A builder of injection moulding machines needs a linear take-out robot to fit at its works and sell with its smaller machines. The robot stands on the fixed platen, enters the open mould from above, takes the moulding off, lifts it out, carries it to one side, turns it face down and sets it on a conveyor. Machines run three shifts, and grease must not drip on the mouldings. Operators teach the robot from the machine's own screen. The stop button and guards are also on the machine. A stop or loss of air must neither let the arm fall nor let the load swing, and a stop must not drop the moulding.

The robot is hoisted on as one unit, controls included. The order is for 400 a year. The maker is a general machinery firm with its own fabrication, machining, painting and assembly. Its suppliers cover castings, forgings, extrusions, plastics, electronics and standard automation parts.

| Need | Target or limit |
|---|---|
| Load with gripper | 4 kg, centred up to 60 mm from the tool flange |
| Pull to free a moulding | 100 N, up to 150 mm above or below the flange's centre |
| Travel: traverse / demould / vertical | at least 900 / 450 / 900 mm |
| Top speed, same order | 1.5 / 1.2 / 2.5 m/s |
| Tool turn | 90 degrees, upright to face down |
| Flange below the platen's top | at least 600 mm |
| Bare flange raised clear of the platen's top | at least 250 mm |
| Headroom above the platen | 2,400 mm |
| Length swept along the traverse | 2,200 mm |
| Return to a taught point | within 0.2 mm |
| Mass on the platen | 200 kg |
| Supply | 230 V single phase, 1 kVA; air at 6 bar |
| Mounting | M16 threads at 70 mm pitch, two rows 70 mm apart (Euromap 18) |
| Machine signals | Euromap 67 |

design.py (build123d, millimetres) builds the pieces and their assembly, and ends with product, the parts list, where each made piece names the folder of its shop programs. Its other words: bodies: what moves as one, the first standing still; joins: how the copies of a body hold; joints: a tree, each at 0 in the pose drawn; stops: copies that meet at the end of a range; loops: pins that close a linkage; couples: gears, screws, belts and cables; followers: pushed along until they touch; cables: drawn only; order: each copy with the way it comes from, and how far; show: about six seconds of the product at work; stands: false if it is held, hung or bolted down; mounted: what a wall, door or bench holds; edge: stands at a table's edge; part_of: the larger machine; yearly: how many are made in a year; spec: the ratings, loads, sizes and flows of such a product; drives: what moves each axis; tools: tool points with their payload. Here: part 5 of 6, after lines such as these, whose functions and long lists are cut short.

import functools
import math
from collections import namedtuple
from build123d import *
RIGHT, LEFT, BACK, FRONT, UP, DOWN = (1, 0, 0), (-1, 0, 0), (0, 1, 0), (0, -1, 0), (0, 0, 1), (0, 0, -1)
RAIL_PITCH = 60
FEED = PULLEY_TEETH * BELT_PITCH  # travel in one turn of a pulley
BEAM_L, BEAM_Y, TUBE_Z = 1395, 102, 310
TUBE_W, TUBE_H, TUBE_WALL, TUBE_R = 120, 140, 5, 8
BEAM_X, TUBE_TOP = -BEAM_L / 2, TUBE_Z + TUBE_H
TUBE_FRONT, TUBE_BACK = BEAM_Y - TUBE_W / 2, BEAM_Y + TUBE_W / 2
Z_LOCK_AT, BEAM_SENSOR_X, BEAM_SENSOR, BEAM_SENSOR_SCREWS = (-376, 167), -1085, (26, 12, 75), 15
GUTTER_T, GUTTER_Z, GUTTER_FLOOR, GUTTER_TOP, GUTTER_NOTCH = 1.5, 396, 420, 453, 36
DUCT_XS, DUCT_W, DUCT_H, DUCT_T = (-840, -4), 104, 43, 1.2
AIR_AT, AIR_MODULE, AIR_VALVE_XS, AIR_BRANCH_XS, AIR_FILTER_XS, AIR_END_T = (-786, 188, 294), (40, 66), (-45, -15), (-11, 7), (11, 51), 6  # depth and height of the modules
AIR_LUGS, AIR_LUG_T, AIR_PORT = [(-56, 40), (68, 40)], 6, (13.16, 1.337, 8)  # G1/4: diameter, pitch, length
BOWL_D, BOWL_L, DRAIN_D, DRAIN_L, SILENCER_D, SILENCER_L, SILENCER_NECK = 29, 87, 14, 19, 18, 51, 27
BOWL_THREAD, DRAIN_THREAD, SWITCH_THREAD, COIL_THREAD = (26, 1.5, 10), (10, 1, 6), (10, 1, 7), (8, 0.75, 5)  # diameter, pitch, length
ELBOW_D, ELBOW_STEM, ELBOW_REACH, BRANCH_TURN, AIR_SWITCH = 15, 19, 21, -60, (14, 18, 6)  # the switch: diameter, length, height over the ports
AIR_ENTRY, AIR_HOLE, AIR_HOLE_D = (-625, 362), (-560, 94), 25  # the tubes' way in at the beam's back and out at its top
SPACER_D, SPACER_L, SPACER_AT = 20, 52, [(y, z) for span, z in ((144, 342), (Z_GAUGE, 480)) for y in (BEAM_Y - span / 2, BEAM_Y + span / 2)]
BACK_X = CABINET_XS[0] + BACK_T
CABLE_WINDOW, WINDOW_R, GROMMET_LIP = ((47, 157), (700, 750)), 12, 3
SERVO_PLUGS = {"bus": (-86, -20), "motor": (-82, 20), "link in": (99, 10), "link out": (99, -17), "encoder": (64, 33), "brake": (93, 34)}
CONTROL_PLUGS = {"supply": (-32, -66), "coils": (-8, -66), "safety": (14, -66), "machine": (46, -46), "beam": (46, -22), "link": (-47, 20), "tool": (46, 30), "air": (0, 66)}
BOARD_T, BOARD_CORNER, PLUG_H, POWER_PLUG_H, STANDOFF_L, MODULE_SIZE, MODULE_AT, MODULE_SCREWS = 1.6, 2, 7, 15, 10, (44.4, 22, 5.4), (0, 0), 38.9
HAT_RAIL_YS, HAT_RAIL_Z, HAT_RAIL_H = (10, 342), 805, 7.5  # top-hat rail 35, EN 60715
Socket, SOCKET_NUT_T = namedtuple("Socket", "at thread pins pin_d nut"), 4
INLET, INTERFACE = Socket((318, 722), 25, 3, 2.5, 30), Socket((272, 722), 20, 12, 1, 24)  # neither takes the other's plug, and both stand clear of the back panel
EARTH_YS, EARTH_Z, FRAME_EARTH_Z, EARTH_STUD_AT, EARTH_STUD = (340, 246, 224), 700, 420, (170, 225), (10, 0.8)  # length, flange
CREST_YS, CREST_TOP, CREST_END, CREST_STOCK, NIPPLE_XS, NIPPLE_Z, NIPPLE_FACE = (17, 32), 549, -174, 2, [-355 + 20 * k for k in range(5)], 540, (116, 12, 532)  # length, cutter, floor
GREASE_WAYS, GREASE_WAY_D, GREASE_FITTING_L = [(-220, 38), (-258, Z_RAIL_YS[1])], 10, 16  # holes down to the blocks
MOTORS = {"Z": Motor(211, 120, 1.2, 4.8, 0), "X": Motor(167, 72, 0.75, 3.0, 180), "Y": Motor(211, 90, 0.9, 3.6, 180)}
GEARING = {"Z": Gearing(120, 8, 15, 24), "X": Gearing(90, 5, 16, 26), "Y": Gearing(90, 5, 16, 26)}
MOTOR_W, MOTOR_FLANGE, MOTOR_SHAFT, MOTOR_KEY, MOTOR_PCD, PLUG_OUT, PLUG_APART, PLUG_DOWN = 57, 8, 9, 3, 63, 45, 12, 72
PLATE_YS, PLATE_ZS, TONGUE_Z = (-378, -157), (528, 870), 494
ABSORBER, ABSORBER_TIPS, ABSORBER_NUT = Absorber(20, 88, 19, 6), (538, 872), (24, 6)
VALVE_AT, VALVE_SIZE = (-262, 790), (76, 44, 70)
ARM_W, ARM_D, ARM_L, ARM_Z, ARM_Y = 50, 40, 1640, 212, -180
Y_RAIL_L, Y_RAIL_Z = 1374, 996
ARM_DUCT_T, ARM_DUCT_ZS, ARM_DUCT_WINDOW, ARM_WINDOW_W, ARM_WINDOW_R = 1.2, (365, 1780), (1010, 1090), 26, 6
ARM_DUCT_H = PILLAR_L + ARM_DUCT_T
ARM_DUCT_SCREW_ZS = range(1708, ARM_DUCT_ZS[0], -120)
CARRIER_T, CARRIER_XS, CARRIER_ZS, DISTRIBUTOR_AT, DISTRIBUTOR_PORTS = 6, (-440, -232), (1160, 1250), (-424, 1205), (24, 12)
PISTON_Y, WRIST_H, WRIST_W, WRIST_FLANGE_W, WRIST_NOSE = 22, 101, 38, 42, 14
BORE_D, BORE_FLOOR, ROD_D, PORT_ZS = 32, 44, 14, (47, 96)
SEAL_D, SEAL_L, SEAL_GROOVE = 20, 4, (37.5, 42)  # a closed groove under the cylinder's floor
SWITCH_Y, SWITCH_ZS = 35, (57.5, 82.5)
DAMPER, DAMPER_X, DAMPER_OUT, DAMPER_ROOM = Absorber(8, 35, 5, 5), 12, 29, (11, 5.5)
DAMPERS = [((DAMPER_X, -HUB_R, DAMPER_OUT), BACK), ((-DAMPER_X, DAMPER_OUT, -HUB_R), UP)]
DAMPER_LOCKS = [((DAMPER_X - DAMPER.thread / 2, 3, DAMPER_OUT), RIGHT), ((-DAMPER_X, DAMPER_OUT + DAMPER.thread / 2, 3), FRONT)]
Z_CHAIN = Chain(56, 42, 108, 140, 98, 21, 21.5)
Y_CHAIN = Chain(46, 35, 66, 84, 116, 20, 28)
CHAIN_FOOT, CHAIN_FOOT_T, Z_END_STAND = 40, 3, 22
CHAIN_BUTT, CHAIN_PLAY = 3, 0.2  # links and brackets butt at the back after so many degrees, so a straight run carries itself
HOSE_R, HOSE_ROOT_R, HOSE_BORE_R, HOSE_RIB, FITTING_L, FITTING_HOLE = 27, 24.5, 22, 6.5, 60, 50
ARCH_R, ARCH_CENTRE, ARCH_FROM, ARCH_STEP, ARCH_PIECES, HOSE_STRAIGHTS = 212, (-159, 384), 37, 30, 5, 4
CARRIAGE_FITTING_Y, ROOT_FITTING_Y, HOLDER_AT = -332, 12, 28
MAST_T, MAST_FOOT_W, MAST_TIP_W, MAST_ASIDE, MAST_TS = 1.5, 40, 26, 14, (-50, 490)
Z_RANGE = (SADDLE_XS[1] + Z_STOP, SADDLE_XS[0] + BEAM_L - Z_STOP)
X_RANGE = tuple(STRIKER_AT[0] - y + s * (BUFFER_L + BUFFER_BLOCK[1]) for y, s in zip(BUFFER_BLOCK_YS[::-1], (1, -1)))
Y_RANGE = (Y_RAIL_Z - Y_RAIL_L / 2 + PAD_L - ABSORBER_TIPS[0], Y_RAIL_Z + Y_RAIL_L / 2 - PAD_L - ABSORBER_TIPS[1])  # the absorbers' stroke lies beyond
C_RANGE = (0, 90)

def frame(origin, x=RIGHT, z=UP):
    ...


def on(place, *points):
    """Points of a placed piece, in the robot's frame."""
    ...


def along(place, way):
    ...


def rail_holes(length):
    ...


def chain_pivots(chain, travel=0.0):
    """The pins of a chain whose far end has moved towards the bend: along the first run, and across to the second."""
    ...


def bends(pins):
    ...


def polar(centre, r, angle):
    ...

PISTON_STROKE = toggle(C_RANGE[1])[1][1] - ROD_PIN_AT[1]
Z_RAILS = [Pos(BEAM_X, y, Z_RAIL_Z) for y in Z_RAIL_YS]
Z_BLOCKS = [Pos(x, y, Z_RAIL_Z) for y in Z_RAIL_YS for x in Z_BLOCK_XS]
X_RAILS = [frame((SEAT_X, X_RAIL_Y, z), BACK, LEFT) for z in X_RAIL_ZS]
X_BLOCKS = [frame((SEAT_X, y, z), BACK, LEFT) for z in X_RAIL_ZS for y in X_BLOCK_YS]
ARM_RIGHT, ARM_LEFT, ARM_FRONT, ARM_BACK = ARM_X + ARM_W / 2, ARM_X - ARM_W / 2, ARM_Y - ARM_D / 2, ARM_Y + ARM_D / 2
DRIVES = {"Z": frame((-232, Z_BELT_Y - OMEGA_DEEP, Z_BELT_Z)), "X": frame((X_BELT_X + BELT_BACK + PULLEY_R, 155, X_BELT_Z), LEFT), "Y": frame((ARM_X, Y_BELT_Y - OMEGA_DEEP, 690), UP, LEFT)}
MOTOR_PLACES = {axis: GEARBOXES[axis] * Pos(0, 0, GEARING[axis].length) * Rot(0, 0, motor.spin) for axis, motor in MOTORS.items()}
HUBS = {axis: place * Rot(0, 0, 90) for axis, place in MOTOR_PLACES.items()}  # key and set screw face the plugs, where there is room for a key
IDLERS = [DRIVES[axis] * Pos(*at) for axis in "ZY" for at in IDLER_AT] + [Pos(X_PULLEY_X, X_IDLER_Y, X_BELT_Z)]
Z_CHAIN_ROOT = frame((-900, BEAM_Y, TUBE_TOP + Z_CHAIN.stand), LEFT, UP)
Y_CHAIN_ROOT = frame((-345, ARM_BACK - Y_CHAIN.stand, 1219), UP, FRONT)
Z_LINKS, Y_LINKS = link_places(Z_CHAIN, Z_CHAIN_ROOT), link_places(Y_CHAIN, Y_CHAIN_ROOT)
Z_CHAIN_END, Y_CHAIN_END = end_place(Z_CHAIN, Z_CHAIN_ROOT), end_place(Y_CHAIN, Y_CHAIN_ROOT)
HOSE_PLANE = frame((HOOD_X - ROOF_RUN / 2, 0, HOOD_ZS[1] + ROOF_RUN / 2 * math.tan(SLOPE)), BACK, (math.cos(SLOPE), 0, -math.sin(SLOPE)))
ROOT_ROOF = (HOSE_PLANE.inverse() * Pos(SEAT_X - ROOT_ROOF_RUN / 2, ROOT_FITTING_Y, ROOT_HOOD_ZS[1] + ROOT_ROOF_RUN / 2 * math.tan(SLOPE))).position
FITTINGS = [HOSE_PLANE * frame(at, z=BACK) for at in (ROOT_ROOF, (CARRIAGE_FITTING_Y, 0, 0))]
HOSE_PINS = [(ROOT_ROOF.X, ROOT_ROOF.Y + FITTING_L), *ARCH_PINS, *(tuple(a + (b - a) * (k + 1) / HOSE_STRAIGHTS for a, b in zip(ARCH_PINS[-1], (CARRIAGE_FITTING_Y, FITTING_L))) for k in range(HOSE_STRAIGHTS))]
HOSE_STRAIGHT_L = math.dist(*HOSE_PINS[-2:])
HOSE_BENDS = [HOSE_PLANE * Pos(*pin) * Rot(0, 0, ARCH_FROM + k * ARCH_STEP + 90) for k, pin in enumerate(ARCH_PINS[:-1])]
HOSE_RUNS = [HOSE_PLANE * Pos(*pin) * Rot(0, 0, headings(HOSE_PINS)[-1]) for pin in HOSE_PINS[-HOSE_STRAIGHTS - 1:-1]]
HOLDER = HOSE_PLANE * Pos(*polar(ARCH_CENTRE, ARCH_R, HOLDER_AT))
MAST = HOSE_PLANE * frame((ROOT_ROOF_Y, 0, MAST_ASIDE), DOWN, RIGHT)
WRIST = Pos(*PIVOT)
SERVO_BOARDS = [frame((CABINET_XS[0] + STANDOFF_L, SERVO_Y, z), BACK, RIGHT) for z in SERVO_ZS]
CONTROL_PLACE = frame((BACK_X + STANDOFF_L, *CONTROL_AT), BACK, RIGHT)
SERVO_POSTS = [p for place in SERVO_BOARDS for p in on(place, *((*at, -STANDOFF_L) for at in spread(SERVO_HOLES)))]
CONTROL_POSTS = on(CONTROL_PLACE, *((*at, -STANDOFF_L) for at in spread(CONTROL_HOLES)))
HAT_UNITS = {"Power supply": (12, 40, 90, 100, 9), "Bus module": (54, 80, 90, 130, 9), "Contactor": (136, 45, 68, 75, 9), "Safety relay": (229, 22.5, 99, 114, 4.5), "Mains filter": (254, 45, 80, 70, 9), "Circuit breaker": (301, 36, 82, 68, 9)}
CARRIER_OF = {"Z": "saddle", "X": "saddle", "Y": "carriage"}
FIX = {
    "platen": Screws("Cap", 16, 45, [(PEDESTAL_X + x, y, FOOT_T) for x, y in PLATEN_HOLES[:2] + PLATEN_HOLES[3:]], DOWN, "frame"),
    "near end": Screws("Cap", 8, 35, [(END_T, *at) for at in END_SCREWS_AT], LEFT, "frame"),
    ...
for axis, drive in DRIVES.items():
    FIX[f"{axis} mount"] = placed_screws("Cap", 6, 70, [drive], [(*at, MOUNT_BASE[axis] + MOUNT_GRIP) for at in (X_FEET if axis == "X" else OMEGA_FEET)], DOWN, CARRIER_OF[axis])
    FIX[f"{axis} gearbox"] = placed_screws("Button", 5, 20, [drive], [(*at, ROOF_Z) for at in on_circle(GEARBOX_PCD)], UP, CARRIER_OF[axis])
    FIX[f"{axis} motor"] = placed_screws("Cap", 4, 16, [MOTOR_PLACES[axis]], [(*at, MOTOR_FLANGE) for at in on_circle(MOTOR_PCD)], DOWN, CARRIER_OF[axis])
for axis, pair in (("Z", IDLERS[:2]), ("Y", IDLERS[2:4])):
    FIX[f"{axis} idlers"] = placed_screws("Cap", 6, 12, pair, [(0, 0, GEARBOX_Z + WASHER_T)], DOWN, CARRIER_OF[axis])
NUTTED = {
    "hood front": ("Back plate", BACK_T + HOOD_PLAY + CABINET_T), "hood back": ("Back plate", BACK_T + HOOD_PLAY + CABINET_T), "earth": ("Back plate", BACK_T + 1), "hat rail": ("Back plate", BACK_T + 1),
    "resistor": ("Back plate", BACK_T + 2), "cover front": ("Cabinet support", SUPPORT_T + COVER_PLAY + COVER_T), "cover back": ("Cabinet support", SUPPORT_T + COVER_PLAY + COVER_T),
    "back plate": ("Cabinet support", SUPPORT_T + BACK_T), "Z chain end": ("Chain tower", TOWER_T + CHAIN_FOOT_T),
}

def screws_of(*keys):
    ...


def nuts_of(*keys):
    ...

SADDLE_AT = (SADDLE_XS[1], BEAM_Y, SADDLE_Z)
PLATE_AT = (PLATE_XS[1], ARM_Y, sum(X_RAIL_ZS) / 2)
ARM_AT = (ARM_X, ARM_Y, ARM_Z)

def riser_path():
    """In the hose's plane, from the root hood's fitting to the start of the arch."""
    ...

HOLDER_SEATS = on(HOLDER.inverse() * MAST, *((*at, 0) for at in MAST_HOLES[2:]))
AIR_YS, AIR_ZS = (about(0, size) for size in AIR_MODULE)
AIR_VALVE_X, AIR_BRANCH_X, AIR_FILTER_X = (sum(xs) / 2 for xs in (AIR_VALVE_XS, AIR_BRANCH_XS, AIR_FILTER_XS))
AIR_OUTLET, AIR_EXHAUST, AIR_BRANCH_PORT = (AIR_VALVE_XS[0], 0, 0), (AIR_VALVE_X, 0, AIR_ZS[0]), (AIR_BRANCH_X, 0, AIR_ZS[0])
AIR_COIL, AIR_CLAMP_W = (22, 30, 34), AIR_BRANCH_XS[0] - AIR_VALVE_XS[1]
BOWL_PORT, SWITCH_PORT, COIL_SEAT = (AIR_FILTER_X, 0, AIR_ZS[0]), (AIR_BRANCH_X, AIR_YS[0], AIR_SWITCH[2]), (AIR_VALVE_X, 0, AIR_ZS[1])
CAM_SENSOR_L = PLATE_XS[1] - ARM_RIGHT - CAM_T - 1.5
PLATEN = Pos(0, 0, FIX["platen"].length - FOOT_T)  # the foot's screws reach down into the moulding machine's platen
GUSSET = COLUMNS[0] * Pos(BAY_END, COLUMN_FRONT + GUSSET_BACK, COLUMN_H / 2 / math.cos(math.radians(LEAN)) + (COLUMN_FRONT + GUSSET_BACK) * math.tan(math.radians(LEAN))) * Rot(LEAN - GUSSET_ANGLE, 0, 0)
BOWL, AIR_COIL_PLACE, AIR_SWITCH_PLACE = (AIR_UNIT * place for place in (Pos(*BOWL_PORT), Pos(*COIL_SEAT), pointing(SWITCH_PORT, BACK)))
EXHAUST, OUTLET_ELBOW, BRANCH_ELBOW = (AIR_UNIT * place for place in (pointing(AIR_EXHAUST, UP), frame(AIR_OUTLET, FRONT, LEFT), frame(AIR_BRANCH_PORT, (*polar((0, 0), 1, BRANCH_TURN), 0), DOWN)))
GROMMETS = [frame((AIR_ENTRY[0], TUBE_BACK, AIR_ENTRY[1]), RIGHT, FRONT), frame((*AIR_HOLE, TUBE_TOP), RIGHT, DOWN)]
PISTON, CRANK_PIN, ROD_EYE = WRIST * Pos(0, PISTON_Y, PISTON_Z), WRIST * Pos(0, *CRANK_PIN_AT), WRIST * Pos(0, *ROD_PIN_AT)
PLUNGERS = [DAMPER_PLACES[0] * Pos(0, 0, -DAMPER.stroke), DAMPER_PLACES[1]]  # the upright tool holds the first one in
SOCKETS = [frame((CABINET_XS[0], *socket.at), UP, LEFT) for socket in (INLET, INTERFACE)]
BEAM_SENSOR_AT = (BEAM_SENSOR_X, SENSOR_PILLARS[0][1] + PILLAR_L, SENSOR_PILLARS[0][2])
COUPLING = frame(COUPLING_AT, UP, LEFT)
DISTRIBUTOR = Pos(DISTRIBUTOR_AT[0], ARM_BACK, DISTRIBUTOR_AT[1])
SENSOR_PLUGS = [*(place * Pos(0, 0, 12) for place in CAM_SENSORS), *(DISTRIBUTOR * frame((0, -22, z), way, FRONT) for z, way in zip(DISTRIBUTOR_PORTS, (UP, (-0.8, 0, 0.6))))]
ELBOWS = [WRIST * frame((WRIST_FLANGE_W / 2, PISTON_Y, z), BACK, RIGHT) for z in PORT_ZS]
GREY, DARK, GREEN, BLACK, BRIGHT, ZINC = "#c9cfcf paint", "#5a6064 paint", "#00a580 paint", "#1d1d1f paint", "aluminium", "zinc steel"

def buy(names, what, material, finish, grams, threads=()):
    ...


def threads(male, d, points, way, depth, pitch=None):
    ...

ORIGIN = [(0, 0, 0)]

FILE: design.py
buy("Shock absorber", f"self-compensating hydraulic shock absorber M{ABSORBER.thread} x 1, stroke {ABSORBER.stroke}, 100 J in an emergency", "steel", "blackened steel", 170, threads(True, ABSORBER.thread, [(0, 0, -ABSORBER.nose - ABSORBER.stroke)], DOWN, ABSORBER.body, 1))
buy("Absorber nut", f"lock nut M{ABSORBER.thread} x 1", "steel", ZINC, 9, threads(False, ABSORBER.thread, ORIGIN, UP, ABSORBER_NUT[1], 1))
for name, grams, thread in (("Damper", 9, threads(True, DAMPER.thread, [(0, 0, -DAMPER.nose)], DOWN, DAMPER.body - DAMPER.nose, 1)), ("Damper plunger", 0.8, ())):
    buy(name, f"hydraulic shock absorber M{DAMPER.thread} x 1, stroke {DAMPER.stroke}, 3 J, with steel stop collar", "steel", "nickel", grams, thread)
buy("Cover seal", "O-ring 34 x 1.5 NBR", "rubber NBR", "black rubber", 0.25)
buy("Piston seal", "O-ring 28.5 x 2 NBR", "rubber NBR", "black rubber", 0.37)
buy("Rod seal", f"pneumatic rod seal {ROD_D} x {SEAL_D} x {SEAL_L} NBR", "rubber NBR", "black rubber", 0.9)
buy("Magnet", "neodymium magnet 6 x 3", "steel", "nickel", 0.6)
for axis, chain, grams in (("Z", Z_CHAIN, 72), ("Y", Y_CHAIN, 34)):
    buy(f"{axis} chain link", f"energy chain link {chain.width} x {chain.height}, pitch {chain.pitch}, self-supporting, without back bend", "PA6-GF30", "#232325 plastic", grams)
    buy(f"{axis} chain root", f"locking end bracket for energy chain {chain.width} x {chain.height}, with pins and tie comb", "PA6-GF30", "#232325 plastic", round(0.6 * grams))
    buy(f"{axis} chain end", f"locking end bracket for energy chain {chain.width} x {chain.height}, with eyes and tie comb", "PA6-GF30", "#232325 plastic", round(0.6 * grams))
for name, grams in (("Hose riser", 190), ("Hose bend", 46), ("Hose run", 32)):
    buy(name, "corrugated conduit, nominal size 48, polyurethane", "TPU", "black plastic", grams)
buy("Root fitting, Carriage fitting", "straight conduit fitting 48, M50 x 1.5", "PA6", "black plastic", 110, threads(True, FITTING_HOLE, ORIGIN, DOWN, 12, 1.5))
buy("Fitting nut", "lock nut M50 x 1.5", "PA6", "black plastic", 6, threads(False, FITTING_HOLE, ORIGIN, DOWN, 7, 1.5))
buy("Hose holder", "conduit holder 48 with hinged strap", "PA6", "black plastic", 95, threads(False, 4, HOLDER_SEATS, LEFT, 10))
air_thread = lambda male, at, way, size=AIR_PORT: threads(male, size[0], [at], way, size[2] + 2 * (not male), size[1])
AIR_PARTS = {"Air unit": ("aluminium", BLACK, 85, []), "Filter regulator": ("aluminium", "#9a9ea0 paint", 200, air_thread(False, BOWL_PORT, UP, BOWL_THREAD)),
             "Filter bowl": ("PC", "#c8cccc plastic", 32, air_thread(True, ORIGIN[0], UP, BOWL_THREAD) + air_thread(False, (0, 0, -BOWL_L), UP, DRAIN_THREAD)), "Bowl drain": ("POM", "#1482c8 plastic", 3, air_thread(True, ORIGIN[0], UP, DRAIN_THREAD)),
             "Air branch": ("aluminium", "#7d8184 paint", 70, air_thread(False, AIR_BRANCH_PORT, UP) + air_thread(False, SWITCH_PORT, BACK, SWITCH_THREAD)),
             "Pressure switch": ("brass", "black plastic", 18, air_thread(True, ORIGIN[0], DOWN, SWITCH_THREAD)),
             "Dump valve": ("aluminium", "#8d9296 paint", 150, air_thread(False, AIR_OUTLET, RIGHT) + air_thread(False, AIR_EXHAUST, UP) + air_thread(True, (AIR_VALVE_X, 0, AIR_ZS[1] + AIR_COIL[2]), UP, COIL_THREAD)),
             "Valve coil": ("copper", "black plastic", 57, air_thread(False, (0, 0, AIR_COIL[2]), UP, COIL_THREAD))}
for name, words in AIR_PARTS.items():
    buy(name, "air service unit G1/4, 10 bar, on its wall bracket: filter regulator with gauge, branch with pressure switch, dump valve 24 V 2 W", *words)
buy("Exhaust nipple", f"extension nipple G1/4, {SILENCER_NECK} long", "aluminium", "#1d1d1f anodised", 11, air_thread(True, ORIGIN[0], DOWN) + air_thread(False, (0, 0, SILENCER_NECK), DOWN))
buy("Silencer", "exhaust silencer G1/4", "HDPE", "#b4b8b8 plastic", 9, air_thread(True, ORIGIN[0], DOWN))
for name, tube in (("Outlet elbow", 8), ("Branch elbow", 6)):
    buy(name, f"push-in elbow G1/4 for {tube} mm tube", "PBT", "black plastic", 16, air_thread(True, ORIGIN[0], DOWN))
buy("Valve manifold", "valve manifold 24 V 4 W, 8 bar, with two pilot check valves, ejector, vacuum switch and sensor inputs", "aluminium", "#8d9296 paint", 380)
buy("Distributor", "sensor distributor, 2 x M8, 24 V", "PBT", "#c4c8c8 plastic", 60, threads(False, 8, [(0, -22, z) for z in DISTRIBUTOR_PORTS], BACK, 8, 1))
buy("Sensor plug", "angled plug M8, 3 poles", "TPU", "#00a580 plastic", 5, threads(True, 8, ORIGIN, DOWN, 7, 1))
buy("Cam sensor", "inductive sensor M8, flush, range 3, 24 V 10 mA", "stainless steel", "stainless steel", 18, threads(True, 8, ORIGIN, DOWN, CAM_SENSOR_L, 1) + threads(False, 8, [(0, 0, 12)], DOWN, 8, 1))
buy("Beam sensor", "inductive sensor, flat case, factor 1 for all metals, range 8, 24 V 10 mA", "PBT", "black plastic", 40)
buy("Wrist switch", "magnetic cylinder switch, 24 V 10 mA", "PA6", "black plastic", 2)
buy("Throttle elbow", "one-way throttle elbow M5 for 6 mm tube", "brass", "nickel", 12, threads(True, 5, ORIGIN, DOWN, 4))
buy("Tool coupling", "push-in union for the gripper's 6 mm tube, with M5 mounting stud", "brass", "nickel", 20, threads(True, 5, ORIGIN, DOWN, 5))
buy("Power module", "power module STGIPS10C60-H, 600 V 10 A", "epoxy", "black plastic", 13)
buy("Hat rail", "top-hat rail 35 x 7.5, EN 60715", "steel", ZINC, 110)
for name, what, grams in (("Power supply", "power supply 230 V to 24 V 5 A", 370), ("Bus module", "rectifier 230 V to 325 V 1 kW, with link capacitors and brake chopper", 900),
                          ("Safety relay", "safety relay 24 V 3 W, PL e, two channels, monitored reset and feedback loop, instant and delayed contacts of 6 A", 200),
                          ("Contactor", "contactor 9 A, coil 24 V 3 W, with mirror contact", 290), ("Mains filter", "mains filter 230 V 10 A", 260), ("Circuit breaker", "circuit breaker C10, 2 poles, 230 V", 220)):
    buy(name, what, "PC", "#b4b8b8 plastic", grams)
buy("Braking resistor", "braking resistor 100 ohm 60 W, aluminium clad, with thermal switch", "aluminium", BRIGHT, 160)
for name, socket, what, grams in (("Mains socket", INLET, "230 V 16 A, with leading earth", 60), ("Machine socket", INTERFACE, "24 V, for field bus, stop circuit and interlock", 40)):
    buy(name, f"keyed panel socket M{socket.thread}, {socket.pins} poles, {what}", "brass", "nickel", grams, threads(True, socket.thread, ORIGIN, DOWN, 14, 1.5))
    buy(f"{name} nut", f"lock nut M{socket.thread} x 1.5", "brass", "nickel", round(0.15 * grams), threads(False, socket.thread, ORIGIN, UP, SOCKET_NUT_T, 1.5))
buy("Earth lug", "ring terminal M5 for 2.5 mm2", "copper", "tin", 2)


# ================================================================ bodies and joints
def named(name, *numbers):
    return [f"{name}-{k}" for k in numbers or (1,)]


def each(names):
    return [f"{name}-1" for name in names.split(", ")]


def first(count):
    return range(1, count + 1)


def motor_parts(axis):
    return each(f"{axis} motor housing, {axis} motor stator, {axis} motor encoder") + each("Y motor brake") * (axis == "Y")


def idler_fixed(k):
    return [f"Idler pin-{k}", f"Circlip-{k}", f"Washer-{k}", f"Spacer ring-{k}", *named("Idler bearing inner", 2 * k - 1, 2 * k)]


PULLEYS = {"Z": "Pulley-1", "Y": "Pulley-2", "X": "Pulley-3"}
IDLERS_OF = {"Z": (1, 2), "Y": (3, 4), "X": (5,)}
ROLLERS = dict(enumerate(named("Idler roller", *first(4)) + named("Return roller"), 1))
NIPPLES, GREASE_FITTINGS = (named(name, *first(len(NIPPLE_XS))) for name in ("Grease nipple", "Grease fitting"))
HOSE_COPIES = named("Hose riser") + named("Hose bend", *first(ARCH_PIECES)) + named("Hose run", *first(HOSE_STRAIGHTS))
DUCT_PILLARS, RAIL_CAPS = named("Pillar", *first(2 + len(ARM_DUCT_SCREW_ZS)))[2:], named("Rail cap", *first(len(rail_holes(Y_RAIL_L))))
CARRIAGE_DOWELS, ADAPTER_PINS = named("Dowel", *range(3, 9)), named("Plate dowel", *range(3, 7))
SPACERS = named("Support spacer", *first(len(SPACER_AT)))
CHAINS = {"Z": (Z_CHAIN, Z_CHAIN_ROOT, Z_LINKS, Z_CHAIN_END, "frame", "saddle"), "Y": (Y_CHAIN, Y_CHAIN_ROOT, Y_LINKS, Y_CHAIN_END, "arm", "carriage")}
BODIES = {
    "frame": each("Foot plate"),
    "saddle": each("Saddle, Cantilever, Cantilever gutter, Idler bracket, Chain tower, Root hood, Root hood front, Root fitting, Fitting nut, Z belt bight, X belt, Z chain end") + named("Z block", *first(4))
    + NIPPLES + GREASE_FITTINGS + nuts_of("Z chain end") + named("Dowel", 1, 2) + named("X rail", 1, 2) + named("Buffer block", 1, 2) + named("Buffer", 1, 2) + named("Nut M5", 1, 2) + ["Nut M6-3"],
    "carriage": each("Carriage plate, Chain plate, Carriage hood, Carriage hood front, Valve manifold, Carriage fitting, Y belt bight, Y chain end") + named("X block", *first(4)) + CARRIAGE_DOWELS
    + [copy for name in ("Y block", "Stop lug", "Shock absorber", "Absorber nut", "Cam sensor", "Sensor plug") for copy in named(name, 1, 2)] + ["Buffer block-3", "Belt clamp-5", "Clamp plate-3", "Fitting nut-2"],
    "arm": each("Arm profile, Arm tray, Y rail, Top cap, Upper end block, Lower end block, Tension anchor, Cam strip, Raised cam, Arm duct, Window grommet, Chain carrier, Distributor, Y belt, Y chain root")
    + each("Wrist adapter, Wrist body, Pivot pin, Cover seal, Rod seal, Tool coupling") + [copy for name in ("Striker pad", "Damper", "Lock screw", "Lock screw tip", "Wrist switch", "Throttle elbow") for copy in named(name, 1, 2)]
    + DUCT_PILLARS + RAIL_CAPS + ADAPTER_PINS + named("Hard dowel", *first(4)) + named("Belt clamp", 3, 4) + named("Sensor plug", 3, 4) + ["Clamp plate-2", "Tension plate-2", "Nut M6-2", "Set screw-7"],
    "piston": each("Piston, Piston seal, Magnet, Piston rod, Rod pin"),
    "link": each("Toggle link"),
    "tool": each("Crank hub, Tool plate") + named("Bush", 1, 2) + named("Plate dowel", 1, 2) + ["Hard dowel-5"],
    **{f"plunger {k}": named("Damper plunger", k) for k in (1, 2)},
    "mast": each("Mast, Hose holder"),
}
for key, fix in FIX.items():
    BODIES[fix.body] += screws_of(key)


def point(place, *at):
    return list((PLATEN * place * Pos(*at)).position)


def loop(a, b, place, way, **more):
    return {"between": [a, b], "at": point(place), "axis": list(along(place, way)), **more}


def joint(name, kind, parent, child, place, way, **more):
    return {"name": name, "type": kind, "on": parent, "moves": child, "at": point(place), "axis": list(along(place, way)), **more}


JOINTS = [joint("Z", "slide", "frame", "saddle", Pos(*SADDLE_AT), LEFT, range=Z_RANGE), joint("X", "slide", "saddle", "carriage", Pos(*PLATE_AT), FRONT, range=X_RANGE),
          joint("Y", "slide", "carriage", "arm", Pos(*ARM_AT), DOWN, range=Y_RANGE), joint("C", "hinge", "arm", "tool", WRIST, RIGHT, range=C_RANGE),
          joint("piston", "slide", "arm", "piston", PISTON, UP, range=(0, PISTON_STROKE)), joint("link", "hinge", "piston", "link", ROD_EYE, RIGHT)]
PLUNGER_RANGES = [(0, DAMPER.stroke), (-DAMPER.stroke, 0)]
JOINTS += [joint(f"plunger {k}", "slide", "arm", f"plunger {k}", place, UP, range=travel) for k, place, travel in zip((1, 2), PLUNGERS, PLUNGER_RANGES)]
FOLLOWERS = [{"joint": f"plunger {k}", "between": [f"Damper plunger-{k}", "Tool plate-1"], "toward": 1} for k in (1, 2)]
COUPLES, LOOPS = [], [loop("link", "tool", CRANK_PIN, RIGHT)]
PULLEY_TURN = {"Z": 1, "X": 1, "Y": -1}  # about the way to the motor
for k, axis in enumerate("ZYX"):
    carrier, drive = CARRIER_OF[axis], DRIVES[axis]
    BODIES[carrier] += each(f"{axis} drive mount, {axis} gearbox case") + motor_parts(axis)
    BODIES[f"{axis} pulley"] = [PULLEYS[axis], f"{axis} gearbox output-1", f"Set screw-{k + 1}"]
    BODIES[f"{axis} rotor"] = each(f"{axis} motor rotor, {axis} gearbox input") + [f"Set screw-{k + 4}"]
    JOINTS += [joint(f"{axis} {part}", "hinge", carrier, f"{axis} {part}", drive, UP) for part in ("pulley", "rotor")]
    # A pulley rolls along its belt as a pinion does along a rack
    COUPLES += [{"follows": f"{axis} pulley", "drive": axis, "ratio": PULLEY_TURN[axis] * 360 / FEED, "between": [PULLEYS[axis], "Belt clamp-5" if axis == "X" else f"{axis} belt-1"], "belt": "X belt-1" if axis == "X" else f"{axis} belt bight-1"},
                {"follows": f"{axis} rotor", "drive": f"{axis} pulley", "ratio": GEARING[axis].ratio, "between": each(f"{axis} gearbox input, {axis} gearbox output"), "unit": True}]
    for n in IDLERS_OF[axis]:
        BODIES[carrier] += idler_fixed(n)
        BODIES[f"idler {n}"] = [ROLLERS[n], *named("Idler bearing outer", 2 * n - 1, 2 * n)]
        JOINTS.append(joint(f"idler {n}", "hinge", carrier, f"idler {n}", IDLERS[n - 1], UP))
        COUPLES.append({"follows": f"idler {n}", "drive": "X pulley", "between": [ROLLERS[n], PULLEYS["X"]], "belt": "X belt-1"} if axis == "X" else
                       {"follows": f"idler {n}", "drive": axis, "between": [ROLLERS[n], f"{axis} belt-1"], "friction": True})
for axis, (chain, root, links, end, parent, last) in CHAINS.items():
    for k, (place, bend) in enumerate(zip(links, bends(chain_pivots(chain)))):
        body = f"{axis} link {k + 1}"
        BODIES[body] = [f"{axis} chain link-{k + 1}"]
        JOINTS.append(joint(body, "hinge", parent, body, place, FRONT, range=(-bend - CHAIN_PLAY, 34 - bend), limp=True))
        parent = body
    LOOPS.append(loop(parent, last, end, BACK))
JOINTS.append(joint("mast", "hinge", "saddle", "mast", MAST * Pos(0, HOSE_PINS[0][1], MAST_T / 2), LEFT, range=(-3, 26), flexes="Mast-1"))
# The hose is one length that bends everywhere and slides in the mast's holder
HOSE_BODIES = ["saddle", *(f"hose {k}" for k in first(len(HOSE_COPIES))), "carriage"]
HOSE_JOINTS = [HOSE_PLANE * Pos(*pin, ROOT_ROOF.Z * (k == 0)) for k, pin in enumerate(HOSE_PINS)]
HOSE_MEETS = ARCH_PIECES + 2
BODIES.update({body: [copy] for body, copy in zip(HOSE_BODIES[1:], HOSE_COPIES)})
JOINTS += [joint(HOSE_BODIES[k], "hinge", HOSE_BODIES[k - 1], HOSE_BODIES[k], HOSE_JOINTS[k - 1], UP) for k in first(HOSE_MEETS)]
JOINTS += [joint(HOSE_BODIES[k], "hinge", HOSE_BODIES[k + 1], HOSE_BODIES[k], HOSE_JOINTS[k], UP) for k in range(len(HOSE_COPIES), HOSE_MEETS, -1)]
LOOPS += [loop(*HOSE_BODIES[HOSE_MEETS:HOSE_MEETS + 2], HOSE_JOINTS[HOSE_MEETS], UP), loop("hose 1", "mast", HOLDER, UP, type="slot", along=list(along(HOLDER * Rot(0, 0, HOLDER_AT - 4), BACK)))]

STOPS = [{"joint": name, "at": at, "between": between} for name, travel, pairs in (
    ("Z", Z_RANGE, (["Saddle-1", "Shock absorber-4"], ["Saddle-1", "Shock absorber-6"])), ("X", X_RANGE, (["Buffer block-3", "Buffer-2"], ["Buffer block-3", "Buffer-1"])),
    ("Y", Y_RANGE, (["Striker pad-2", "Shock absorber-1"], ["Striker pad-1", "Shock absorber-2"])), ("piston", (0, PISTON_STROKE), (["Tool plate-1", "Damper-1"], ["Tool plate-1", "Damper-2"])),
    *((f"plunger {k}", travel, [[f"Damper plunger-{k}", f"Damper-{k}"]] * 2) for k, travel in enumerate(PLUNGER_RANGES, 1))) for at, between in zip(travel, pairs)]


def joined(how, a, *others):
    return [[a, other, how] for other in others]


COLUMN_COPIES = ["Middle column-1", *named("End column", 1, 2)]
HAT_COPIES = each("Power supply, Bus module, Safety relay, Mains filter, Circuit breaker") + named("Contactor", 1, 2)
JOINS = [
    *joined("weld", "Foot plate-1", *COLUMN_COPIES), *joined("weld", "Head plate-1", *COLUMN_COPIES), *joined("weld", *COLUMN_COPIES), *joined("weld", "Pedestal gusset-1", "Head plate-1", "Middle column-1", "End column-2"),
    *joined("weld", "Beam tube-1", "Head plate-1", *named("Rail pad", 1, 2), *named("End bar", 1, 2)), *joined("weld", "Far end plate-1", "Clamp guide-1"), *joined("weld", "Cabinet support-1", *SPACERS),
    *joined("weld", "Cabinet hood-1", *each("Cabinet lid, Cabinet floor")), *joined("weld", "Cabinet floor-1", "Earth stud-1"), *joined("weld", "Root hood-1", "Root hood front-1"),
    *(join for key, (sheet, _) in NUTTED.items() for join in joined("weld", f"{sheet}-1", *nuts_of(key))),
    *joined("snap", "Beam tube-1", *named("Grommet", 1, 2)), *joined("snap", "Cabinet support-1", "Cable entry-1"), *joined("snap", "Arm duct-1", "Window grommet-1"),
    *joined("snap", "Hat rail-1", *HAT_COPIES), *([f"Servo board-{k}", f"Power module-{k}", "solder"] for k in first(3)),
    *joined("press", "Saddle-1", *named("Dowel", 1, 2)), *joined("press", "Carriage plate-1", *CARRIAGE_DOWELS), *joined("press", "Arm profile-1", *ADAPTER_PINS[:2]), *joined("press", "Wrist adapter-1", *ADAPTER_PINS[2:]), *joined("press", "Y rail-1", *RAIL_CAPS),
    *joined("press", "Upper end block-1", *named("Hard dowel", 1, 2)), *joined("press", "Lower end block-1", *named("Hard dowel", 3, 4)),
    *(join for k, wheel in ROLLERS.items() for join in joined("press", wheel, *named("Idler bearing outer", 2 * k - 1, 2 * k))),
    *joined("press", "Crank hub-1", "Hard dowel-5", *named("Bush", 1, 2), *named("Plate dowel", 1, 2)), *joined("press", "Piston rod-1", "Rod pin-1"),
    *joined("glue", "Piston-1", "Magnet-1", "Piston rod-1"),
]


# ================================================================ order of assembly
def put(copies, way, travel=60, **more):
    return {"put": [copies] if isinstance(copies, str) else copies, "from": list(way), "travel": travel, **more}


def fasten(*keys, beyond=12):
    return [put(screws_of(key), -Vector(FIX[key].way), FIX[key].length + beyond) for key in keys]


def platen_steps():
    """The front row goes into the bays from the front, the back row from behind."""
    front, back = (screws_of("platen")[rows] for rows in (slice(3), slice(3, None)))
    return [{"put": row, "path": [[0, 0, FIX["platen"].length + 5], [0, way * 90, 0]]} for row, way in ((front, -1), (back, 1))]


def weld_nuts(sheet):
    return [put(nuts_of(key), FIX[key].way, 10) for key, (owner, _) in NUTTED.items() if owner == sheet]


def thread_in(copies):
    """Belts are threaded round their wheels."""
    return [{"put": [copy], "in_place": "threaded"} for copy in copies]


def bench(name, steps, way, travel, **more):
    return [{"group": name, "steps": steps}, put(f"@{name}", way, travel, **more)]


def rail_steps(axis, key, places, blocks):
    """A rail comes with its blocks on; they are pushed aside for the screws under them."""
    way, count = along(places[0], UP), len(blocks) // len(places)
    hidden = [any(math.dist(head, place.position) < RAIL_PITCH * 0.8 for place in blocks) for head in FIX[key].seats]
    shift = list(Vector(along(places[0], LEFT)) * 6 * RAIL_PITCH)
    return [*(put([f"{axis} rail-{k + 1}", *named(f"{axis} block", *range(k * count + 1, (k + 1) * count + 1))], way, 120) for k in range(len(places))),
            put([s for s, h in zip(screws_of(key), hidden) if not h], way, 40),
            put([s for s, h in zip(screws_of(key), hidden) if h], way, 40, aside={copy: shift for copy in named(f"{axis} block", *first(len(blocks)))})]


def idler_steps(k):
    up = Vector(along(IDLERS[k - 1], UP))
    lower, upper = [put([f"Idler bearing inner-{n}", f"Idler bearing outer-{n}"], way, 40) for n, way in ((2 * k - 1, -up), (2 * k, up))]
    return bench(f"idler {k}", [put(ROLLERS[k], up), lower, put(f"Spacer ring-{k}", up, 30), upper, put(f"Idler pin-{k}", up), {"put": [f"Circlip-{k}"], "in_place": "opened"}], -up, 70) + [put(f"Washer-{k}", up, 10)]


def drive_steps(axis, k, **more):
    up = Vector(along(DRIVES[axis], UP))
    steps = [put(f"{axis} drive mount-1", up), put(each(f"{axis} gearbox case, {axis} gearbox output, {axis} gearbox input"), up), *fasten(f"{axis} gearbox"),
             put(PULLEYS[axis], -up, 90), put(f"Set screw-{k}", along(DRIVES[axis], BACK), 50)]
    if axis != "X":
        steps += [*thread_in([f"{axis} belt bight-1"]), *(step for n in IDLERS_OF[axis] for step in idler_steps(n)), *fasten(f"{axis} idlers")]
    return [*bench(f"{axis} drive", steps, up, 260, **more), *fasten(f"{axis} mount", beyond=120)]


def motor_steps(axis, k):
    return [put([*motor_parts(axis), f"{axis} motor rotor-1"], along(DRIVES[axis], UP)), *fasten(f"{axis} motor"), put(f"Set screw-{k + 3}", along(HUBS[axis], BACK), 30)]


def board_steps(k):
    return bench(f"servo board {k}", [put(f"Servo board-{k}", RIGHT), put(f"Power module-{k}", LEFT)], RIGHT, 60)


def end_block_steps(name, k, way):
    steps = [put(f"{name.capitalize()} end block-1", RIGHT), put(named("Hard dowel", 2 * k - 1, 2 * k), LEFT, 20), put(f"Striker pad-{k}", way, 20)]
    return [*bench(f"{name} stop", steps, RIGHT, 60), *fasten(f"{name} block")]


def chain_steps(axis):
    return thread_in(named(f"{axis} chain link", *first(CHAINS[axis][0].links)))


ORDER = [
    put("Foot plate-1", UP), put(COLUMN_COPIES[1:], UP), put("Middle column-1", FRONT, 130), put("Head plate-1", UP), put("Pedestal gusset-1", along(GUSSET, DOWN), 120), put("Beam tube-1", UP), put("Rail pad-1", FRONT), put("Rail pad-2", BACK),
    put("End bar-1", RIGHT), put("End bar-2", LEFT), *platen_steps(), put("Near end plate-1", RIGHT), *bench("far end", [put("Far end plate-1", LEFT), put("Clamp guide-1", RIGHT)], LEFT, 100), *fasten("near end", "far end"),
    put(named("Pillar", 1, 2), BACK), put("Beam sensor-1", BACK), *fasten("beam sensor"),
    *rail_steps("Z", "Z rails", Z_RAILS, Z_BLOCKS), *(put(named(name, k, k + 1), way, 120) for k, way in ((3, RIGHT), (5, LEFT)) for name in ("Shock absorber", "Absorber nut")), put("Grommet-1", BACK, 15), put("Grommet-2", UP, 15), put("Cable duct-1", UP), *fasten("duct"), put("Gutter-1", FRONT), *fasten("gutter"),
    *bench("air supply", [put(each(", ".join(AIR_PARTS)), BACK), put("Branch elbow-1", DOWN, 20), put("Exhaust nipple-1", DOWN, 20), put("Silencer-1", DOWN, 20), put("Outlet elbow-1", LEFT, 20)], BACK, 120), *fasten("air unit"),
    put("Saddle-1", UP), *fasten("Z blocks"), put(named("Dowel", 1, 2), UP, 20), put(NIPPLES, FRONT, 20), put(GREASE_FITTINGS, BACK, 20),
    *drive_steps("Z", 1), put("Cantilever-1", UP), *fasten("cantilever", beyond=200), *drive_steps("X", 3), *motor_steps("X", 3), *motor_steps("Z", 1), *rail_steps("X", "X rails", X_RAILS, X_BLOCKS),
    *bench("belt idler", [put("Idler bracket-1", UP), *bench("X jack", [*fasten("X jack"), put("Nut M6-3", FRONT, 25)], BACK, 25), *idler_steps(5), *fasten("X idler")], LEFT, 90), *fasten("idler bracket"),
    *thread_in(["X belt-1"]), {"put": ["Belt clamp-5"], "path": [[3, 0, 0], [0, 0, 45], [-60, 0, 0]]}, put("Clamp plate-3", LEFT), *fasten("X clamp shut"),
    put(named("Buffer block", 1, 2), LEFT), *fasten("buffer blocks"), put("Buffer-1", BACK, 20), put("Buffer-2", FRONT, 20), put("Cantilever gutter-1", DOWN), *fasten("X gutter"),
    *bench("carriage", [put("Carriage plate-1", LEFT), *(put(CARRIAGE_DOWELS[k:k + 2], way, 20) for k, way in ((0, RIGHT), (2, LEFT), (4, BACK))), put(named("Y block", 1, 2), LEFT), *fasten("Y blocks"),
                        put("Buffer block-3", RIGHT), *fasten("striker"), put(named("Stop lug", 1, 2), BACK), *fasten("lugs"), put("Cam sensor-2", RIGHT, 70), put("Sensor plug-2", RIGHT, 20),
                        *(put(f"{name}-{k}", way, 100) for k, way in ((1, DOWN), (2, UP)) for name in ("Shock absorber", "Absorber nut"))], LEFT, 120),
    *fasten("X blocks", "X clamp"), *drive_steps("Y", 2), *motor_steps("Y", 2),
    *bench("arm", [put("Arm profile-1", UP), put("Y rail-1", RIGHT), *fasten("Y rail"), put(RAIL_CAPS, RIGHT, 10), put(each("Cam strip, Raised cam"), RIGHT), *fasten("cam", "raised cam"),
                   *end_block_steps("upper", 1, DOWN), put("Top cap-1", UP), *fasten("top cap")], UP, 1000),
    put(ADAPTER_PINS[:2], DOWN, 15), *bench("adapter", [put("Wrist adapter-1", DOWN), put(ADAPTER_PINS[2:], DOWN, 15)], DOWN, 60), *fasten("adapter"),
    *bench("wrist", [put("Wrist body-1", UP), {"put": ["Rod seal-1"], "in_place": "opened"},
                     *bench("toggle", [put("Crank hub-1", UP), put("Toggle link-1", BACK), put("Hard dowel-5", RIGHT, 25), put("Bush-1", RIGHT, 15), put("Bush-2", LEFT, 15), put(named("Plate dowel", 1, 2), FRONT, 15),
                                       put("Piston rod-1", UP), put("Rod pin-1", RIGHT, 25)], DOWN, 80),
                     put("Pivot pin-1", RIGHT), put("Set screw-7", FRONT, 15), *bench("piston", [put("Piston-1", UP), put("Magnet-1", UP, 10), {"put": ["Piston seal-1"], "in_place": "opened"}], UP, 70), *fasten("piston", beyond=50),
                     *(put([f"Damper-{k}", f"Damper plunger-{k}"], -Vector(way)) for k, (_, way) in enumerate(DAMPERS, 1)), put("Tool plate-1", FRONT), *fasten("tool plate"),
                     *(put([f"Lock screw-{k}", f"Lock screw tip-{k}"], -Vector(way), 40) for k, (_, way) in enumerate(DAMPER_LOCKS, 1)),
                     put(named("Wrist switch", 1, 2), RIGHT), *fasten("switches"), put(named("Throttle elbow", 1, 2), RIGHT), put("Cover seal-1", UP, 10)], DOWN, 60), *fasten("wrist", beyond=60), *fasten("arm earth"),
    *end_block_steps("lower", 2, UP), put("Arm tray-1", RIGHT), *fasten("arm tray"),
    *bench("tensioner", [put("Tension anchor-1", FRONT), *fasten("Y jack"), put("Nut M6-2", UP, 25), put("Belt clamp-4", UP, 20)], FRONT, 60), *fasten("anchor"),
    put("Belt clamp-3", FRONT), *fasten("Y belt end"), *thread_in(["Y belt-1"]), put(["Clamp plate-2", "Tension plate-2"], FRONT), *fasten("Y clamps"),
    put("Tool coupling-1", LEFT), put(DUCT_PILLARS, LEFT), put("Arm duct-1", LEFT), *fasten("arm duct"), put("Window grommet-1", LEFT, 10),
    *bench("chain carrier", [put("Chain carrier-1", BACK), put("Y chain root-1", FRONT), *fasten("Y chain root"), put("Distributor-1", FRONT), *fasten("distributor"), put("Sensor plug-3", FRONT, 20), put("Sensor plug-4", FRONT, 20)], BACK, 90), *fasten("carrier"),
    *bench("chain plate", [put("Chain plate-1", FRONT), put("Valve manifold-1", BACK), *fasten("valves"), put("Y chain end-1", BACK), *fasten("Y chain end")], FRONT, 120), *fasten("chain plate"), *chain_steps("Y"),
    put(named("Belt clamp", 1, 2), UP), put("Nut M6-1", UP), *fasten("Z belt end", "Z jack"), *thread_in(["Z belt-1"]), put(each("Clamp plate, Tension plate"), FRONT, 15), *fasten("Z clamps"),
    put("Z chain root-1", UP), *fasten("Z chain root"), {"group": "chain tower", "steps": [put("Chain tower-1", UP), *weld_nuts("Chain tower"), put("Z chain end-1", UP), *fasten("Z chain end")]},
    {"put": ["@chain tower"], "path": [[0, GREASE_FITTING_L, 0], [-100, 0, 0]]}, *fasten("tower"), *chain_steps("Z"),
    *bench("root hood", [put("Root hood-1", UP), put("Root hood front-1", FRONT), put("Root fitting-1", along(FITTINGS[0], UP)), put("Fitting nut-1", along(FITTINGS[0], DOWN), 20), put("Mast-1", BACK), put(named("Nut M5", 1, 2), FRONT, 20),
                         *fasten("mast"), put("Hose holder-1", FRONT), *fasten("holder")], UP, 200), *fasten("root hood", beyond=150),
    *bench("carriage hood", [put("Carriage hood-1", UP), put("Carriage fitting-1", along(FITTINGS[1], UP)), put("Fitting nut-2", along(FITTINGS[1], DOWN), 20)], UP, 200), *fasten("carriage hood"),
    put("Cam sensor-1", RIGHT, 70), put("Sensor plug-1", RIGHT, 20),
    put("Carriage hood front-1", FRONT, 130), *fasten("carriage front"), *thread_in(HOSE_COPIES), put("Back panel-1", BACK, 100), *fasten("panel foot", "panel ends"),
    put("Earth lug-4", RIGHT), *fasten("frame earth"),
    *bench("support", [put("Cabinet support-1", RIGHT), put(SPACERS, LEFT), *weld_nuts("Cabinet support")], RIGHT, 60), *fasten("support"), put("Lower cover-1", RIGHT, 100), *fasten("cover front", "cover back"),
    *bench("cabinet", [put("Back plate-1", RIGHT), *weld_nuts("Back plate"), put("Heat sink-1", LEFT), *fasten("heat sink"), put("Earth lug-5", RIGHT), *fasten("sink earth"), put(named("Standoff", *first(len(SERVO_POSTS + CONTROL_POSTS))), RIGHT),
                       put(named("Nut M3", *first(len(CONTROL_POSTS))), LEFT, 10), *(step for k in first(len(SERVO_BOARDS)) for step in board_steps(k)), put("Control board-1", RIGHT), *fasten("modules", "boards"),
                       put("Hat rail-1", RIGHT), *fasten("hat rail"), put("Braking resistor-1", RIGHT), *fasten("resistor"),
                       put(each("Mains socket, Machine socket"), LEFT), put(each("Mains socket nut, Machine socket nut"), RIGHT), put(named("Earth lug", *first(len(EARTH_YS))), RIGHT), *fasten("earth")], RIGHT, 100), *fasten("back plate"), put("Cable entry-1", RIGHT, 20), put(HAT_COPIES, RIGHT),
    *bench("cabinet hood", [put("Cabinet hood-1", RIGHT), put("Cabinet floor-1", DOWN), put("Cabinet lid-1", UP), put("Earth stud-1", UP), put("Earth lug-6", UP, 20), put("Nut M5-3", UP, 20)], RIGHT, 260), *fasten("hood front", "hood back"),
]


# ================================================================ cables
# Supply rails
#   230 V, 10 A: mains socket, breaker, filter; from there the 24 V supply, and through both contactors the bus module.
#   Earth: the incoming core has its own lug on the back plate; from two more, wires go to filter, supply, bus module and heat sink, and to beam and hood. The hood's wire is 500 long, so that
#   the hood can be set down. Each motor's earth comes by its bus and motor plugs. The paint is masked under every lug. Each wire has a ring of its own
#   325 V, 3 A, 9 A peak: bus module, with its braking resistor, to the fused bus plug of each servo board. It is live, and each board parts it from the 24 V side by reinforced insulation.
#   24 V, 5 A, its minus earthed: power supply to safety relay and control board, and on by the link cable from one servo board to the next; a plug in the last one ends the bus.
#   Air, 6 bar: two tubes from the service unit by beam duct, Z chain and hose to the valve manifold. The wrist's comes through the dump valve; the ejector's branches off ahead of it, so a stop drops no moulding.
#   From the manifold two tubes go to the wrist, and one vacuum and blow-off tube to the tool.
#   Grease: from the saddle's five nipples to the four Z blocks and the upper Y block. The other blocks have nipples of their own, which aren't drawn.
# Drivers, inputs and their cables
#   Z and X motors: the 10 A module of servo boards 1 and 2; orange 4 x 1.5 cable through the Z chain. X takes 6.5 A peak. Z is limited to 5.4 A, the peak of its gearbox, and to 1050 N at full speed.
#   Y motor, 6.5 A peak, and its brake, 0.4 A: the module and the brake switch of servo board 3; orange 4 x 1.5 + 2 x 0.5 cable through Z chain and hose.
#   Encoders and winding thermistors: the RS-485 port of the same board; a black cable beside each motor cable. X is referenced by creeping against a buffer, Z by pressing its absorbers in at a creep, Y by its cam.
#   Both coils of the wrist valve, ejector and blow-off valves; vacuum, two cam and two wrist switches: the control board's tool plug; one cable to the manifold, one on through the Y chain to the distributor.
#   Dump valve and pressure switch: a cable each from the control board's air plug. Beam sensor, on while the arm is clear of the platens: its beam plug.
#   Mould area free, as in Euromap 67: a relay on the control board, whose coil is fed by the raised cam's sensor or the beam sensor and by nothing else; its contact leaves by the machine socket.
#   Stop button and guard: on the moulding machine. Their two channels and the reset come by the machine socket to the safety relay, which sees cross shorts and resets only while both contactors'
#   mirror contacts are closed. The braking resistor's thermal switch lies in its supply.
#     RUN opens at once: the wrist's valve and the dump valve lose their supply, the check valves hold the wrist, and the drives brake.
#     STO_A and STO_B open 0.3 s later, and each drops a contactor. STO_A feeds the gate supplies and the Y brake, STO_B the bridges' enables.
#     A board whose bridge is off, for this or any other cause, brakes its motor by a relay and two resistors.
ORANGE, JET, MILK, EARTH = "#e8590c rubber", "black rubber", "#d8dcdc plastic", "#9ac43c rubber"

def at(body, place, way=None):
    return body, Vector(place), way


def route(d, finish, *stations):
    points = [p for _, p, _ in stations]
    ways = [Vector(way) if way else (after - p).normalized() + (p - before).normalized() for (_, p, way), before, after in zip(stations, points[:1] + points, points[1:] + points[-1:])]
    return {"d": d, "finish": finish, "through": [[body, point(Pos(p)), list(way.normalized())] for (body, p, _), way in zip(stations, ways)]}


def backwards(stations):
    return [(body, p, way and tuple(-Vector(way))) for body, p, way in stations[::-1]]


def through_chain(axis, lane, layer=0):
    chain, root, links, end, start, last = CHAINS[axis]
    seats = [(start, root, -CHAIN_FOOT), *((f"{axis} link {k + 1}", place, chain.pitch / 2) for k, place in enumerate(links)), (last, end, CHAIN_FOOT)]
    return [at(body, on(place, (x, lane, layer))[0], along(place, RIGHT)) for body, place, x in seats]


def through_hose(u, v):
    """Up from under the root hood's roof, and down through the carriage hood's."""
    bore = lambda body, place, way: at(body, (place * Pos(0, u, v)).position, along(place, way))
    rise = riser_path()
    spots = [("hose 1", HOSE_PLANE * frame(rise @ s, rise % s, Vector(UP) - (rise % s) * (rise % s).Z)) for s in (0.12, 0.35, 0.6, 0.8, 0.95)]
    spots += [(f"hose {k}", place * Pos(*polar((0, ARCH_R), ARCH_R, ARCH_STEP / 2 - 90)) * Rot(0, 0, ARCH_STEP / 2)) for k, place in enumerate(HOSE_BENDS, 2)]
    spots += [(f"hose {k}", place * Pos(HOSE_STRAIGHT_L / 2, 0)) for k, place in enumerate(HOSE_RUNS, ARCH_PIECES + 2)]
    ends = [[(body, HOSE_PLANE * frame((HOSE_PLANE.inverse() * fitting * Pos(0, 0, z)).position, way)) for z in zs] for body, fitting, way, zs in zip(("saddle", "carriage"), FITTINGS, (BACK, FRONT), ((-20, 40), (40, -20)))]
    return [bore(body, place, RIGHT) for body, place in ends[0] + spots + ends[1]]


def down_support(lane):
    """Out by the cabinet's window and down inside its support."""
    y, z = BEAM_Y + lane, sum(CABLE_WINDOW[1]) / 2
    return [at("frame", (78, y, z), LEFT), at("frame", (40, y, z - 38), DOWN), at("frame", (40, y, TUBE_TOP + 56), DOWN)]


def to_beam(plug, lane):
    """From a board, in front of the switchgear, and into the duct."""
    (x, y, z), lane_y, window_z = plug, BEAM_Y + lane, sum(CABLE_WINDOW[1]) / 2
    return [at("frame", plug, RIGHT), at("frame", (x + 95, y, z), RIGHT), at("frame", (245, min(y, 290), z - 55), DOWN), at("frame", (245, lane_y, window_z + 50), DOWN), at("frame", (195, lane_y, window_z), LEFT),
            *down_support(lane), at("frame", (2, lane_y, TUBE_TOP + 18), LEFT), at("frame", (-300, lane_y, TUBE_TOP + 14), LEFT)]


def to_saddle(plug, lane):
    return [*to_beam(plug, lane), at("frame", (DUCT_XS[0] + 100, BEAM_Y + lane, TUBE_TOP + 16), LEFT), *through_chain("Z", -lane)]


def to_carriage(lane, u, v):
    return [at("saddle", (-280, BEAM_Y + 10 + lane / 2, Z_CHAIN_END.position.Z), RIGHT), at("saddle", (-215 + v, 62 + lane / 2, 752)), *through_hose(u, v)]


def into_duct(u, v):
    """From before the service unit: up behind the beam, in at its back and out at its top. u and v: the place in the bundle."""
    entry, top = (on(grommet, (u, v, TUBE_WALL / 2))[0] for grommet in GROMMETS)
    return [at("frame", (AIR_AT[0] + 92 + u, TUBE_BACK + 12 - u, TUBE_Z - 10 + v), (1, 0.7, 0.75)), at("frame", (entry[0] - 16 + u / 2, TUBE_BACK + 42 + u, entry[2] - 20), (0.7, 0, 0.8)), at("frame", entry, FRONT),
            at("frame", (top[0] - 18, top[1] + 14, TUBE_TOP - 62), (0.6, -0.5, 0.7)), at("frame", top, UP)]


def servo_plug(axis, name):
    return on(SERVO_BOARDS["ZXY".index(axis)], (*SERVO_PLUGS[name], BOARD_T + (POWER_PLUG_H if name in ("bus", "motor") else PLUG_H)))[0]


def control_plug(name):
    return on(CONTROL_PLACE, (*CONTROL_PLUGS[name], BOARD_T + PLUG_H))[0]


def motor_plug(axis, side, lead=20):
    mouth = (-PLUG_OUT, side * PLUG_APART, MOTORS[axis].length - PLUG_DOWN)
    return [at(CARRIER_OF[axis], p, along(MOTOR_PLACES[axis], UP)) for p in on(MOTOR_PLACES[axis], (*mouth[:2], mouth[2] - lead), mouth)]


def valve_port(x, end):
    return VALVE_AT[0] + x, PLATE_YS[0] + 10, VALVE_AT[1] + end * VALVE_SIZE[2] / 2


def to_arm(x, lane):
    """From under the manifold, up the Y chain and down out of its root."""
    start = valve_port(x, -1)
    return [at("carriage", start, DOWN), at("carriage", ((start[0] + Y_CHAIN_END.position.X - lane) / 2, -352, 705), LEFT), *backwards(through_chain("Y", lane))]


def down_arm(u, v):
    """In at the duct's window and out at its foot."""
    x, y = ARM_LEFT - u, ARM_Y + v
    return [at("arm", (ARM_LEFT - ARM_DUCT_H, ARM_Y + v / 2, sum(ARM_DUCT_WINDOW) / 2 + 25 - 2 * u), (0.6, 0, -1)), at("arm", (x, y, ARM_DUCT_WINDOW[0] - 20), DOWN), at("arm", (x, y, ARM_DUCT_ZS[0]), DOWN)]


def behind_arm(end, reach):
    """Round the back of the arm to a port on the wrist that opens backwards."""
    x, y, z = end
    return [at("arm", (ARM_LEFT - 8, ARM_BACK + 14, 300)), at("arm", (x - 12, y + reach, z + 45), (0.3, 0.1, -1)), at("arm", (x, y + 10, z), FRONT), at("arm", end, FRONT)]


def terminal(name, k, side, shift=0):
    y, _, high, deep, pitch = HAT_UNITS[name]
    return BACK_X + 0.7 * deep - 4, y + shift + pitch * k, HAT_RAIL_Z + side * (high / 2 - 8)


def jumper(d, finish, a, b, side=0, reach=42):
    """A wire between two terminals that open to the cabinet's front."""
    middle = (Vector(a) + Vector(b)) / 2
    return route(d, finish, at("frame", a, RIGHT), at("frame", (max(a[0], b[0]) + reach, middle.Y, middle.Z + side * 28)), at("frame", b, LEFT))


# Air tubes and grease lines are listed with the cables.
CABLES = []
for d, finish, plug, side, lanes, (u, v) in ((9, ORANGE, "motor", -1, (40, 4, -40), (7, 7)), (7, JET, "encoder", 1, (28, 16, -29), (7, -7))):
    CABLES += [route(d, finish, *to_saddle(servo_plug("Z", plug), lanes[0]), *motor_plug("Z", -side)),
               route(d, finish, *to_saddle(servo_plug("X", plug), lanes[1]), at("saddle", (-290, BEAM_Y + lanes[1] - 6, Z_CHAIN_END.position.Z - 4), RIGHT), at("saddle", (-212, BEAM_Y + lanes[1] - 2, 705), (1, 0.5, -0.2)), *motor_plug("X", -side, 60)),
               route(d, finish, *to_saddle(servo_plug("Y", plug), lanes[2]), *to_carriage(lanes[2], u, v), at("carriage", (-215 + v, -312, 838)), at("carriage", (-290, DRIVES["Y"].position.Y + side * PLUG_APART, 790), (-1, 0.1, -0.4)), *motor_plug("Y", side, 70))]
ELBOW_MOUTHS = [at("frame", on(elbow, (ELBOW_REACH - 4, 0, ELBOW_STEM))[0], along(elbow, RIGHT)) for elbow in (OUTLET_ELBOW, BRANCH_ELBOW)]
by_air_unit = lambda x, y, z, way=None: at("frame", Vector(AIR_AT) + (x, y, z), way)
AIR_LEADS = [[at("frame", on(AIR_SWITCH_PLACE, (0, 0, AIR_SWITCH[1]))[0], FRONT), by_air_unit(10, -54, -4, (1, 0, -0.4)), by_air_unit(58, -44, -3, (1, 0.4, 0.2))],
             [at("frame", on(AIR_COIL_PLACE, (-AIR_COIL[0], 0, AIR_COIL[2] / 2))[0], LEFT), by_air_unit(-88, -8, 22, (-0.3, -0.5, -1)), by_air_unit(-78, -42, -14, (0.6, -0.8, -0.5)), by_air_unit(-10, -60, -27, RIGHT), by_air_unit(58, -50, -16, (1, 0.4, 0.4))]]
CABLES += [
    route(7, JET, *to_saddle(control_plug("tool"), -19), *to_carriage(-19, -7, 7), at("carriage", (-206, -345, 820)), at("carriage", (VALVE_AT[0] + VALVE_SIZE[0] / 2, PLATE_YS[0] + 9, VALVE_AT[1] + 5), (-1, -0.5, -0.6))),
    route(8, JET, ELBOW_MOUTHS[0], by_air_unit(-50, -52, -11, (0.8, -0.6, -0.4)), by_air_unit(0, -63, -18, RIGHT), by_air_unit(56, -45, -9, (1, 0.5, 0.35)), *into_duct(-4.5, 1), at("frame", (AIR_HOLE[0] - 32, AIR_HOLE[1], TUBE_TOP + 27), LEFT),
          *through_chain("Z", 8), *to_carriage(-8, -7, -7), at("carriage", (VALVE_AT[0] + VALVE_SIZE[0] / 2 - 4, PLATE_YS[0] + 14, VALVE_AT[1] + VALVE_SIZE[2] / 2), (-0.5, -0.6, -1))),
    route(6, JET, ELBOW_MOUTHS[1], by_air_unit(32, -42, -36, (0.8, -0.1, 0.6)), *into_duct(1.5, -5.5), at("frame", (AIR_HOLE[0] - 30, AIR_HOLE[1] + 7, TUBE_TOP + 35), LEFT),
          *through_chain("Z", 2, 10), *to_carriage(-2, -13, 0), at("carriage", (VALVE_AT[0] + VALVE_SIZE[0] / 2 - 14, PLATE_YS[0] + 14, VALVE_AT[1] + VALVE_SIZE[2] / 2), (-0.6, -0.6, -1))),
    *(route(4, JET, *to_beam(control_plug("air"), lane), at("frame", (AIR_HOLE[0] + 28, AIR_HOLE[1] - place[1], TUBE_TOP + 20), LEFT), *backwards(lead + into_duct(*place))) for lane, place, lead in zip((-13, 10), ((2, 6), (6, 1)), AIR_LEADS)),
    *(route(6, MILK, *to_arm(x, lane), *down_arm(5, v), *behind_arm(on(elbow, (10, 0, 10))[0], reach)) for x, lane, v, elbow, reach in ((-4, -18, 12, ELBOWS[0], 62), (-13, -6, -10, ELBOWS[1], 52))),
    route(6, JET, *to_arm(-22, 6), *down_arm(14, -8), at("arm", (ARM_LEFT - 38, ARM_Y - 8, 300), DOWN), at("arm", on(COUPLING, (10, 0, 10))[0], DOWN)),
    route(6, JET, *to_arm(-31, 18), at("arm", (DISTRIBUTOR_AT[0] + 30, ARM_BACK - 18, 1120), LEFT), at("arm", on(DISTRIBUTOR, (0, -11, -41))[0], UP)),
    *(route(3, JET, at("arm", on(plug, (24, 0, 13))[0], along(plug, RIGHT)), at("arm", (DISTRIBUTOR_AT[0] + 2, ARM_BACK - 38, DISTRIBUTOR_AT[1] + 92 - 8 * k), RIGHT), at("arm", (DISTRIBUTOR_AT[0] + 30, ARM_BACK - 36, DISTRIBUTOR_AT[1]), DOWN),
            at("arm", (-355, ARM_Y - 5, 1095 - 8 * k), (1, 0.1, -0.6)), *down_arm(12 + 4 * k, 9), *behind_arm(on(WRIST, (WRIST_W / 2 + 3, SWITCH_Y + 4, SWITCH_ZS[k]))[0], 30)) for k, plug in enumerate(SENSOR_PLUGS[2:])),
    *(route(3, JET, at("carriage", on(plug, (24, 0, 13))[0], along(plug, RIGHT)), at("carriage", bend, BACK), at("carriage", (-160, -120, z - 6), LEFT), at("carriage", (-186, -145, z), FRONT), at("carriage", (-186, -310, z), FRONT),
            at("carriage", (VALVE_AT[0] + VALVE_SIZE[0] / 2, PLATE_YS[0] + 12, z + 28), LEFT)) for plug, bend, z in zip(SENSOR_PLUGS, ((-139, -152, 730), (-153, -146, 700)), (756, 752))),
    route(4, JET, *to_beam(control_plug("beam"), 22)[:-2], at("frame", (8, 161, 473), LEFT), at("frame", (-3.5, 180, 473), BACK), at("frame", (-8, 203, 450), DOWN), at("frame", (-45, 205, GUTTER_FLOOR + 4), LEFT),
          at("frame", (BEAM_SENSOR_X + 70, 212, GUTTER_FLOOR + 4), LEFT), at("frame", on(Pos(*BEAM_SENSOR_AT), (BEAM_SENSOR[0] / 2, BEAM_SENSOR[1] / 2, -3))[0], LEFT)),
    route(6, JET, at("frame", on(SOCKETS[1], (0, -4, -14))[0], RIGHT), at("frame", (200, 282, 790), UP), at("frame", (200, 318, 960), UP), at("frame", control_plug("machine"), LEFT)),
    jumper(6, JET, on(SOCKETS[1], (0, 4, -14))[0], terminal("Safety relay", 4, -1), -1), jumper(5, JET, terminal("Safety relay", 1, 1), control_plug("safety")),
    *(jumper(6, ORANGE, terminal("Bus module", 1 + k, 1), servo_plug(axis, "bus")) for k, axis in enumerate("ZXY")),
